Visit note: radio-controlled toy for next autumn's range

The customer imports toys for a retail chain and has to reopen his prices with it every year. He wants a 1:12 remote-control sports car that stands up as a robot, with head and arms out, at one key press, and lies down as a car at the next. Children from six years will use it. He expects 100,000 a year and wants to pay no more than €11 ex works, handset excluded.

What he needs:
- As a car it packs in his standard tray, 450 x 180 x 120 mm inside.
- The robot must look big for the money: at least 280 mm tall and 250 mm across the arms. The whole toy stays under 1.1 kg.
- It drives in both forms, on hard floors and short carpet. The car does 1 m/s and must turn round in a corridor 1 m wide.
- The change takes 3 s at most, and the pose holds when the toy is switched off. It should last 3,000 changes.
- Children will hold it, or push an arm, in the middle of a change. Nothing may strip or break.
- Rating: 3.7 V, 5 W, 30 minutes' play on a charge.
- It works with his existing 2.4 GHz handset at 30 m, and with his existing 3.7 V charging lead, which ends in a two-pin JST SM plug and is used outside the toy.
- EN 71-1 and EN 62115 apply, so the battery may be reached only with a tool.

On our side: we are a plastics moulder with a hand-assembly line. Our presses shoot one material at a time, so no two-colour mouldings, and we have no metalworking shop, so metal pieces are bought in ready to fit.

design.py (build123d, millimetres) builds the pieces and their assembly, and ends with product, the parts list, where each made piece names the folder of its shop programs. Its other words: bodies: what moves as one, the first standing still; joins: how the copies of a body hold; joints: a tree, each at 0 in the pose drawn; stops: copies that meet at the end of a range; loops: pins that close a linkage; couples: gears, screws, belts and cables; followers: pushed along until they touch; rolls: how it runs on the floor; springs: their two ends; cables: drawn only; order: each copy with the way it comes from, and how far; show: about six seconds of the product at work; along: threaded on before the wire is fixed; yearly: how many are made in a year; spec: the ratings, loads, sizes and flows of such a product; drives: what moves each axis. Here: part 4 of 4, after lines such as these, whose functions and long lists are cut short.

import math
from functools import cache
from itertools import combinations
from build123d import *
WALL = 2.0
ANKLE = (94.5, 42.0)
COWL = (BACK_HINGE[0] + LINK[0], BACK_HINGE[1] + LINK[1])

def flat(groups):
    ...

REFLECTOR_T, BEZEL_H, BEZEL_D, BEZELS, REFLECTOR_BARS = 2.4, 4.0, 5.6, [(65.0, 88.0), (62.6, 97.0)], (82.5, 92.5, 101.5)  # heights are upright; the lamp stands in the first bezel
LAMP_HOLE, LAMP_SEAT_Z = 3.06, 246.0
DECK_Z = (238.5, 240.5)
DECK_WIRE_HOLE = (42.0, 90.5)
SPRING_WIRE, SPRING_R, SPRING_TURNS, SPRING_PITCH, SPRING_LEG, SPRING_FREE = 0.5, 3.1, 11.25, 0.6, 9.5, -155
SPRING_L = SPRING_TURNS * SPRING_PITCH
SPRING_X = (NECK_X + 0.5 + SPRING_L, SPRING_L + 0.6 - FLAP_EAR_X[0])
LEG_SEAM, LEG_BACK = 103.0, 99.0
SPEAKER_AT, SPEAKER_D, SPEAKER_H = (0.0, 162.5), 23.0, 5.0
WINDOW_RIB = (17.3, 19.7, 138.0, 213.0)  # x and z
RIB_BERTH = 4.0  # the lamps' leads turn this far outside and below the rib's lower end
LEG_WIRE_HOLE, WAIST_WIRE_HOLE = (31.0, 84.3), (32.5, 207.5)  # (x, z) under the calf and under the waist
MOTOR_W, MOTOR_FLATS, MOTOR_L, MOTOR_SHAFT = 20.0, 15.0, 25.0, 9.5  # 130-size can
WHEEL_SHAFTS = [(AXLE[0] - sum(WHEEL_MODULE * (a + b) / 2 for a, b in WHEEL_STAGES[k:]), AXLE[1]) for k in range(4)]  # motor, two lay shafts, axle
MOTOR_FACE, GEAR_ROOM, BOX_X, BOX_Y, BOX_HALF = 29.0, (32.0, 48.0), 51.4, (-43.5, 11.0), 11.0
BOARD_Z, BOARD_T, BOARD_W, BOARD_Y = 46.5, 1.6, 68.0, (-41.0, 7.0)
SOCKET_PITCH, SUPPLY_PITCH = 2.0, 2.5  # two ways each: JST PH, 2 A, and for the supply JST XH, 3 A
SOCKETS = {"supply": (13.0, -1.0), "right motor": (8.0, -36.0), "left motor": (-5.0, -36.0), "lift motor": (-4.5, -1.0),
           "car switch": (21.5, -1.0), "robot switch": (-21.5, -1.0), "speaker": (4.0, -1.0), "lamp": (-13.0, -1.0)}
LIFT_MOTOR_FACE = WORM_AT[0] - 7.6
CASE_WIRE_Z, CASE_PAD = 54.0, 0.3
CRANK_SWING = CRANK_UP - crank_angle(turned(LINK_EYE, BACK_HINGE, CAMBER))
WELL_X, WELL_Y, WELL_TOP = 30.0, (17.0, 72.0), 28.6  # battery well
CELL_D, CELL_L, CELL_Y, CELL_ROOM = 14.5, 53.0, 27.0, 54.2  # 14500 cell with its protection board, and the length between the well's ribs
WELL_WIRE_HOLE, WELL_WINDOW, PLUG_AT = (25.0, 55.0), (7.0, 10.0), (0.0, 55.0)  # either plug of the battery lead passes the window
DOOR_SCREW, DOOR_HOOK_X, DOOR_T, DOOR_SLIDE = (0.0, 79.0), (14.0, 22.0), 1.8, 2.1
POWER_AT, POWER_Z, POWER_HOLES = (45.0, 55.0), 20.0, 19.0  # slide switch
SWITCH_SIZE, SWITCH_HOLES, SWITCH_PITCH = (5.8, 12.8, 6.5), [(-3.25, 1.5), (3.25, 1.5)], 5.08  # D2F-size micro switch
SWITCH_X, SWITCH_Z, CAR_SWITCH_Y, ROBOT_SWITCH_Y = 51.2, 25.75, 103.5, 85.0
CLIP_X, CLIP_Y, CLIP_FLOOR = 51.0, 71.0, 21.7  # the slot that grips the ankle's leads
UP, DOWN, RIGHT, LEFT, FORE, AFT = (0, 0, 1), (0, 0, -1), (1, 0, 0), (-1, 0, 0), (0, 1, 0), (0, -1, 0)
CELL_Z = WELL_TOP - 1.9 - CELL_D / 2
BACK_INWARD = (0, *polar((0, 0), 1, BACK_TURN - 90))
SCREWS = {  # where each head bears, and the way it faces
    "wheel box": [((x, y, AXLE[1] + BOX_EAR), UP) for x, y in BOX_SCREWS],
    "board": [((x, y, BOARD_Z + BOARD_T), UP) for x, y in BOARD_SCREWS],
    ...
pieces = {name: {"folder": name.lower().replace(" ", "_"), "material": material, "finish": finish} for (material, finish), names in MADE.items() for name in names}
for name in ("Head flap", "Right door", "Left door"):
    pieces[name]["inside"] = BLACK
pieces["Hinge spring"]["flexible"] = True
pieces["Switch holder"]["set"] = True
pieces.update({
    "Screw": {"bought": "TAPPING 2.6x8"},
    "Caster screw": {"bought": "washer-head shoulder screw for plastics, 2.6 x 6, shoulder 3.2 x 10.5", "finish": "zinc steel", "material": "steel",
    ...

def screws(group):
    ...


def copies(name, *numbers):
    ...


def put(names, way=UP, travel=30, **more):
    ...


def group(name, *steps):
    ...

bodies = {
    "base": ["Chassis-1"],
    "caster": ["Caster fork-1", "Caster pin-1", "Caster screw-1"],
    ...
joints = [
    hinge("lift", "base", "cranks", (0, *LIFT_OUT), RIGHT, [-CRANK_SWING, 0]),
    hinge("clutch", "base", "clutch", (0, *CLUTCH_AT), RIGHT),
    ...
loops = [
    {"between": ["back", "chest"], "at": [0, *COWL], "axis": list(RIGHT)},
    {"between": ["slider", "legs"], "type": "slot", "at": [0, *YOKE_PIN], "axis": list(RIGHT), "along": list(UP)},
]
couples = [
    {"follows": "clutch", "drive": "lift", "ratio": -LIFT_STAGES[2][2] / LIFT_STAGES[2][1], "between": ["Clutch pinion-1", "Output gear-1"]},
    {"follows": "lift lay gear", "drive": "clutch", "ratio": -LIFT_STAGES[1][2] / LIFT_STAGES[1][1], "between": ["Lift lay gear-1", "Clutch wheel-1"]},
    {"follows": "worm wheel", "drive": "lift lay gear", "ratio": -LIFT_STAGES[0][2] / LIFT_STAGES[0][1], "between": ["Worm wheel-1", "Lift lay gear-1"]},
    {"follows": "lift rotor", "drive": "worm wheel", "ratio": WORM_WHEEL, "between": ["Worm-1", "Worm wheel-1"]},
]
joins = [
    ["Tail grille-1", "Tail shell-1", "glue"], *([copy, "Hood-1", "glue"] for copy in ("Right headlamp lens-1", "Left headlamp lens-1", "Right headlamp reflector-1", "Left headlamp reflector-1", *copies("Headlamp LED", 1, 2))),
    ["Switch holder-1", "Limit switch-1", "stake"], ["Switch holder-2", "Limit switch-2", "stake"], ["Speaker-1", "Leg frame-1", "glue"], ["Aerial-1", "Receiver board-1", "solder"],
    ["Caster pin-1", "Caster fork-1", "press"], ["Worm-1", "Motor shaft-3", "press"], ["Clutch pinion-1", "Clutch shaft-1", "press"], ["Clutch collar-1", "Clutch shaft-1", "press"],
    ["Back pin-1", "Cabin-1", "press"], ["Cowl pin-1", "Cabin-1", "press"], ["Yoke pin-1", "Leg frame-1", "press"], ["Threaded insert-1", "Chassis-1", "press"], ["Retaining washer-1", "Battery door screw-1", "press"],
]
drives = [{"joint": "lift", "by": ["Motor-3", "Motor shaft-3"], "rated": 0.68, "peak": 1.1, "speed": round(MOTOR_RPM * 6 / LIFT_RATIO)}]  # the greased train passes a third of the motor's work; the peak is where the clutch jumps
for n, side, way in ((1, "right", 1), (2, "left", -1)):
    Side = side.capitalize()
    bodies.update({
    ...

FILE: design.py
LEAD_D, SUPPLY_D, LEAD_TOP = 1.0, 1.3, BOARD_Z + 13  # UL 1571: 26 AWG, and 22 AWG from the cell to the board; the plugs in the board's sockets are not drawn


def lead(colour, *corners, d=LEAD_D):
    """A wire in straight runs with rounded corners; a body's name says which body carries the corners after it."""
    body, points, through = "base", [], []
    for item in corners:
        if isinstance(item, str):
            body = item
        else:
            points.append((body, Vector(item)))
    ways = [(b - a).normalized() for (_, a), (_, b) in zip(points, points[1:])]
    for (body, at), before, after in zip(points, ways[:1] + ways, ways + ways[-1:]):
        reach = 3.1 * d * math.tan(math.radians(before.get_angle(after)) / 2)
        for point, way in [(at - before * reach, before), (at + after * reach, after)][: 1 + (reach > 0.01)]:
            through.append([body, [round(v, 2) for v in point], [round(v, 3) for v in way]])
    return {"d": d, "finish": f"{colour} rubber", "through": through}


def into(socket, pin, y, z):
    """The last corners of a lead: it rises at y from the height z, and goes down into a socket's pin, -1 or 1."""
    x, at = SOCKETS[socket][0] + pin * (SUPPLY_PITCH if socket == "supply" else SOCKET_PITCH) / 2, SOCKETS[socket][1]
    return [(x, y, z), (x, y, LEAD_TOP), (x, at, LEAD_TOP), (x, at, BOARD_Z + BOARD_T)]


# Rails. VBAT: the cell, 3.7 V, 3 A at most, on 22 AWG through its plug and the slide switch (which cuts every drive) to the 3 A socket "supply", a resettable fuse and a transistor against wrong polarity.
# 3V0: the board's regulator, 30 mA, for the 2.4 GHz receiver and controller.
# Motor-1, -2 (wheels) and -3 (lift): one H-bridge each on VBAT, 0.65 A rated and 1.5 A at stall, by the sockets "right motor", "left motor" and "lift motor". Each has its own resettable fuse of 0.75 A, which a stall trips.
# Cell, leads and fuse have 0.3 ohm in common, so both wheels stalled and the speaker draw 2.8 A. The controller runs the lift or the wheels, never both; it ramps the wheels over 0.3 s, brakes before it reverses,
# and holds them to half speed unless the car switch is closed. The worm holds the lift: it has no brake.
# Limit switch-1 and -2: inputs of the controller, by "car switch" and "robot switch". Speaker and the two headlamp LEDs (in parallel): a transistor each on VBAT, by "speaker" and "lamp", along the right fork; the lamps' leads go on over the waist.
cables = []
for pin, colour in ((-1, "red"), (1, "black")):
    k, plug_z, well_x = 0.6 * pin, WELL_TOP - 4.6, WELL_X - 1.5
    for socket, way in (("right motor", 1), ("left motor", -1)):
        y, z = WHEEL_SHAFTS[0][0] + 6.5 * pin, 42.2 + pin
        cables.append(lead(colour, (way * (MOTOR_FACE - MOTOR_L), y, 31), (way * 0.7, y, 31), (way * 0.7, y, z), *into(socket, pin, -46, z)))
    cables += [
        lead(colour, (pin, LIFT_MOTOR_FACE - MOTOR_L, 69.4), (pin, 44, 69.4), (pin, 44, CASE_WIRE_Z), (pin, 22, CASE_WIRE_Z), *into("lift motor", pin, 10, CASE_WIRE_Z - 1.5)),
        lead(colour, (-CELL_L / 2 - SUPPLY_D / 2, CELL_Y + 3, CELL_Z + pin), (-well_x, CELL_Y + 9, CELL_Z + pin), (-well_x, PLUG_AT[1] + pin, CELL_Z + pin), (-18, PLUG_AT[1] + pin, plug_z), (-10, PLUG_AT[1] + pin, plug_z), d=SUPPLY_D),
    ]
    for socket, way, y, out in (("car switch", 1, CAR_SWITCH_Y - SWITCH_PITCH * (pin < 0), 2.2 + k), ("robot switch", -1, ROBOT_SWITCH_Y + SWITCH_PITCH * (pin > 0), 2.2 + k)):
        run = [(SWITCH_X + 0.45, y), (SWITCH_X + out, y - 3), (SWITCH_X + out, CLIP_Y + 8), (CLIP_X + k, CLIP_Y + 3.5), (CLIP_X + k, 38.5 - k)]
        cables.append(lead(colour, *((way * u, v, CLIP_FLOOR + 0.7) for u, v in run), (way * (38 + k), 38.5 - k, 28), (way * (37 + k), 26, 42), *into(socket, pin, 12, 44)))
    (lamp_x, lamp_y), (hole_x, hole_y), (waist_x, waist_z), tag_z = BEZELS[0], DECK_WIRE_HOLE, WAIST_WIRE_HOLE, LAMP_SEAT_Z - 4
    from_lamp = ["chest", (lamp_x - 1.5, lamp_y + k, tag_z), (58, 85 + k, tag_z + 0.5), (51, 87.3 + 0.4 * k, tag_z + 4 + k), (hole_x + k, hole_y, tag_z + 4 + k), (hole_x + k, hole_y, DECK_Z[0] - 2.2),
                 "legs", (waist_x + 2 + k, LEG_BACK - 3, waist_z + 7), (waist_x + k, LEG_BACK - 3, waist_z), (waist_x + k, LEG_SEAM - 0.5, waist_z - 0.5), (waist_x + k, LEG_SEAM - 0.5, 150), (WINDOW_RIB[1] + RIB_BERTH + k, 96.4, WINDOW_RIB[2] - RIB_BERTH)]
    jumper = [(lamp_x - 1.5, lamp_y + k, tag_z + 0.8), (58, 85.2 + k, tag_z + 2), (50, 87.6 + k, tag_z + 6), (40, 97 + k, tag_z + 5.5)]
    cables.append(lead(colour, "chest", *jumper, *((-x, y, z) for x, y, z in reversed(jumper))))
    for socket, start, row in (("speaker", ["legs", (3 * pin, LEG_BACK + WALL + SPEAKER_H, SPEAKER_AT[1] - 9), (3 * pin, 111, SPEAKER_AT[1] - 9), (10 + k, 107, 146)], 1), ("lamp", from_lamp, -1)):
        j, (x, z), u = 0.6 * row, LEG_WIRE_HOLE, CLIP_X + k
        down = [(12 + k, 97 + j, 132), (15 + k, 97 + j, 100), (x + k, 103.8 + j, 96), (x + k, 103.8 + j, z - j), (x + k, 96.5 + j, z - j), (u, 98 + j, z - 2), (u, 98.5 + j, ANKLE[1] + 4.5 - j), (u, 92, ANKLE[1] + 4.5 - j)]
        slack = [(u, 84.5 - j, ANKLE[1] + 4.5 - j), (u, 84.5 - j, 61 - j), (u, 76.5 + j, 61 - j), (u, 76.5 + j, CLIP_FLOOR + 2.5 - j), (u, 41.5 - k, CLIP_FLOOR + 2.5 - j)]
        cables.append(lead(colour, *start, *down, "base", *slack, (41 + k, 41 - k, 40 - j), (32 + k, 27, 48 - j), *into(socket, pin, 15 + 1.5 * row, 47 + pin + row)))
    rise = [(10, PLUG_AT[1] + pin, plug_z), (WELL_WIRE_HOLE[0], PLUG_AT[1] + pin, plug_z), (WELL_WIRE_HOLE[0], PLUG_AT[1] + pin, 35)]
    if pin < 0:
        cables += [lead(colour, *rise, (*POWER_AT, 35), (*POWER_AT, POWER_Z + 10.5), d=SUPPLY_D), lead(colour, (POWER_AT[0], POWER_AT[1] - 4, POWER_Z + 10.5), (POWER_AT[0], POWER_AT[1] - 4, 36), (32, 40, 36), (26, 24, 41), *into("supply", pin, 12, 42), d=SUPPLY_D)]
    else:
        cables.append(lead(colour, *rise, (30, 40, 35), (27, 24, 40), *into("supply", pin, 12, 42), d=SUPPLY_D))


def driven(group_name, travel=12):
    """The step that drives a group of screws."""
    return put(screws(group_name), SCREWS[group_name][0][1], travel)


order = [
    put("Chassis-1"), put("Threaded insert-1", DOWN, 12),
    put(["Power switch-1", "Power switch knob-1"]), driven("power switch"),
    *flat([group(f"limit {n}", put(f"Switch holder-{n}"), put([f"Limit switch-{n}", f"Switch lever-{n}"], out, 10)), put(f"@limit {n}", UP, 40)] for n, out in ((1, RIGHT), (2, LEFT))),
    driven("switch holders"),
    put("Wheel gearbox base-1"),
]
for n, out, inward in ((1, RIGHT, LEFT), (2, LEFT, RIGHT)):
    order += [
        group(f"wheel motor {n}", put([f"Motor-{n}", f"Motor shaft-{n}"]), put(f"Motor pinion-{n}", out, 15)),
        group(f"wheel train {n}", put(f"Half axle-{n}"), put(f"Axle gear-{n}", out, 45), put(f"Second wheel gear-{n}", inward, 25), put(f"Lay shaft-{2 * n}", out, 25),
              put(f"First wheel gear-{n}", inward, 25), put(f"Lay shaft-{2 * n - 1}", out, 25), put(f"@wheel motor {n}", inward, 25)),
        put(f"@wheel train {n}", UP, 50),
    ]
order += [
    put("Wheel gearbox lid-1"), driven("wheel box"), group("receiver", put("Receiver board-1"), put("Aerial-1", UP, 8)), put("@receiver"), driven("board"), put("Tail weight-1"), driven("tail weight"), put("Battery plug-1", DOWN, 25),
    group("clutch", put("Clutch shaft-1"), put("Clutch pinion-1", LEFT, 15), put("Clutch wheel-1", RIGHT, 20), put("Clutch spring-1", RIGHT, 15), put("Clutch collar-1", RIGHT, 15)),
    group("lift motor", put(["Motor-3", "Motor shaft-3"]), put("Worm-1", FORE, 15)),
    group("lift gearbox", put("Left lift case-1"), put("Output gear-1", RIGHT), put("@clutch", RIGHT), put(copies("Lift shaft", 1, 2), RIGHT), put("Worm wheel-1", RIGHT), put("Lift lay gear-1", RIGHT),
          put("@lift motor", RIGHT), put("Right lift case-1", RIGHT), driven("lift case"), put("Hexagon shaft-1", RIGHT, 50)),
    put("@lift gearbox", UP, 60), driven("lift feet"),
    *flat([group(f"crank {n}", put(f"Lift crank-{n}"), put(f"Lift link-{n}", inward, 10), put(f"Link pin-{n}", inward, 12)), put(f"@crank {n}", out, 14)] for n, out, inward in ((1, RIGHT, LEFT), (2, LEFT, RIGHT))),
    group("caster", put("Caster fork-1"), put("Caster roller-1", DOWN, 15), put("Caster pin-1", RIGHT, 15)),
    group("feet", put("Feet-1"), put("@caster", DOWN, 25), put("Caster screw-1", UP, 20)),
    put("@feet", UP, 60), driven("feet"),
    group("legs", put("Leg frame-1"), put("Yoke pin-1", RIGHT, 14), put("Speaker-1", FORE, 15), put("Belly plate-1", FORE, 20), driven("legs")),
    put("@legs", UP, 60), put("Hinge pin-1", RIGHT, 18), put("Hinge pin-2", LEFT, 18),
    group("back", put("Cabin-1"), put("Roof-1", [-v for v in BACK_INWARD], 40), put("Roof panel-1", [-v for v in BACK_INWARD]), driven("roof")),
    put("@back", AFT, 60), put("Back pin-1", RIGHT, 35), {"put": ["Link pin-3"], "path": [[8.5, 0, 0], [0, 28, 0], [60, 0, 0]]}, {"put": ["Link pin-4"], "path": [[-8.5, 0, 0], [0, 28, 0], [-60, 0, 0]]},
    group("chest", put("Chest frame-1"), {"put": ["Slider-1"], "path": [[0, -27, 0], [0, 0, 45]]}, put(copies("Arm pin", 1, 2, 3, 4), DOWN, 22), *(put(copies(name, 1, 2)) for name in ("Rear bar", "Arm crank", "Arm spring")), put(copies("Front bar", 1, 2)),
          put(copies("Pivot cap", 1, 2), UP, 15), driven("caps")),
    {"put": ["@chest"], "path": [[0, 0, 11], [0, 60, 0]]}, put("Hinge pin-3", RIGHT, 35), put("Hinge pin-4", LEFT, 35),
    {"put": ["Head flap-1"], "path": [[0, 12, 0], [0, 0, 40]]},
    group("head", put("Head back-1"), put("Head front-1", FORE, 20), driven("head"), put("Hinge spring-1", RIGHT, 14), put("Hinge spring-2", LEFT, 14)),
    {"put": ["@head"], "path": [[0, 0, 8], [0, 20, 8], [0, 0, 40]]}, put("Cowl pin-1", RIGHT, 52),
    group("hood", put("Hood-1"), put(copies("Headlamp LED", 1, 2), DOWN, 30), *(put([f"Right headlamp {part}-1", f"Left headlamp {part}-1"], UP, 40) for part in ("reflector", "lens"))),
    {"put": ["@hood"], "path": [[0, 4.5, 0], [0, 0, 80]]}, driven("hood", 150),
    group("tail", put("Tail shell-1"), put("Tail grille-1", UP, 35), put("Wing-1"), driven("wing")),
    {"put": ["@tail"], "path": [[0, -68, 0], [0, 0, 60], [0, -120, 0]]}, driven("tail"),
]
for n, Side, out, inward in ((1, "Right", RIGHT, LEFT), (2, "Left", LEFT, RIGHT)):
    order += [
        *(group(f"wheel {k}", put(f"Rim-{k}"), put(name, out, 25)) for k, name in ((n, f"Tyre-{n}"), (n + 2, f"Front tyre-{n}"))),
        put(f"@wheel {n}", out, 25),
        group(f"arm {n}", put(f"{Side} door-1"), put(f"{Side} mirror-1", out, 20), put(f"{Side} wheel housing-1", inward, 20), driven(f"{Side.lower()} door"), put(f"Stub axle-{n}", inward), put(f"@wheel {n + 2}", out, 25)),
        put(f"@arm {n}", out, 25), put([f"Arm pin-{n + 4}", f"Elbow pin-{n}"], UP, 22),
    ]
order += [put("Battery-1", DOWN, 25), group("battery door", put("Battery door-1"), put("Retaining washer-1", UP, 8)), {"put": ["@battery door"], "path": [[0, DOOR_SLIDE, 0], [0, 0, -20]]}, put("Battery door screw-1", DOWN, 14)]
product = {
    "name": "Transforming remote-control toy car robot, 1:12",
    "yearly": 100000,
    "pieces": pieces,
    "bodies": bodies,
    "joins": joins,
    "joints": joints,
    "loops": loops,
    "couples": couples,
    "drives": drives,
    "followers": [
        {"joint": "flap", "between": ["Head flap-1", "Cabin-1"], "toward": 1},
        {"joint": "head", "between": ["Head back-1", "Head flap-1"], "toward": 1},
        {"joint": "car switch", "between": ["Switch lever-1", "Leg frame-1"], "toward": 1},
        {"joint": "robot switch", "between": ["Switch lever-2", "Leg frame-1"], "toward": 1},
    ],
    # The limit switches trip a few degrees before the buffer. The controller seats the lift at a third of its duty (0.5 N m at most), then turns it back for 30 ms, so that it parks with its gears unloaded.
    # The clutch jumps only when the body is held or forced, and a lift that reaches no switch in 4 s is stopped.
    "stops": [{"joint": "head", "at": 0, "between": ["Head back-1", "Chest frame-1"]},
              {"joint": "lift", "at": 0, "between": ["Leg frame-1", "Right lift case-1"]}, {"joint": "lift", "at": -CRANK_SWING, "between": ["Cabin-1", "Right lift case-1"]}],
    "springs": [{"copy": f"Hinge spring-{n}", "from": ["chest", [x, COWL[0] - SPRING_R, COWL[1] - SPRING_LEG]], "to": [body, [x - SPRING_L, COWL[0] + SPRING_LEG, COWL[1] + SPRING_R]]} for n, x, body in zip((1, 2), SPRING_X, ("head", "flap"))],
    # It rides on the driven wheels and the caster in both forms; the car's front wheels hang 10 above the floor as drawn, and 4 to 5 under its weight. The handset and the charging lead are left out
    "rolls": {"along": list(FORE), "wheels": [["right wheel", "Tyre-1"], ["left wheel", "Tyre-2"], ["caster roller", "Caster roller-1"]]},
    "cables": cables,
    "order": order,
    "show": [{"move": {"power switch": -3.6}, "seconds": 0.3}, {"move": {"roll": 120}, "seconds": 1}, {"move": {"lift": -CRANK_SWING}, "seconds": 2.5}, {"move": {"roll": -60}, "seconds": 1}, {"move": {"lift": 0}, "seconds": 2.5}, {"light": True, "seconds": 0.6}],
    "spec": {"grams": 1030, "volts": 3.7, "watts": 5, "run_hours": 0.5, "use": "toy"},
}
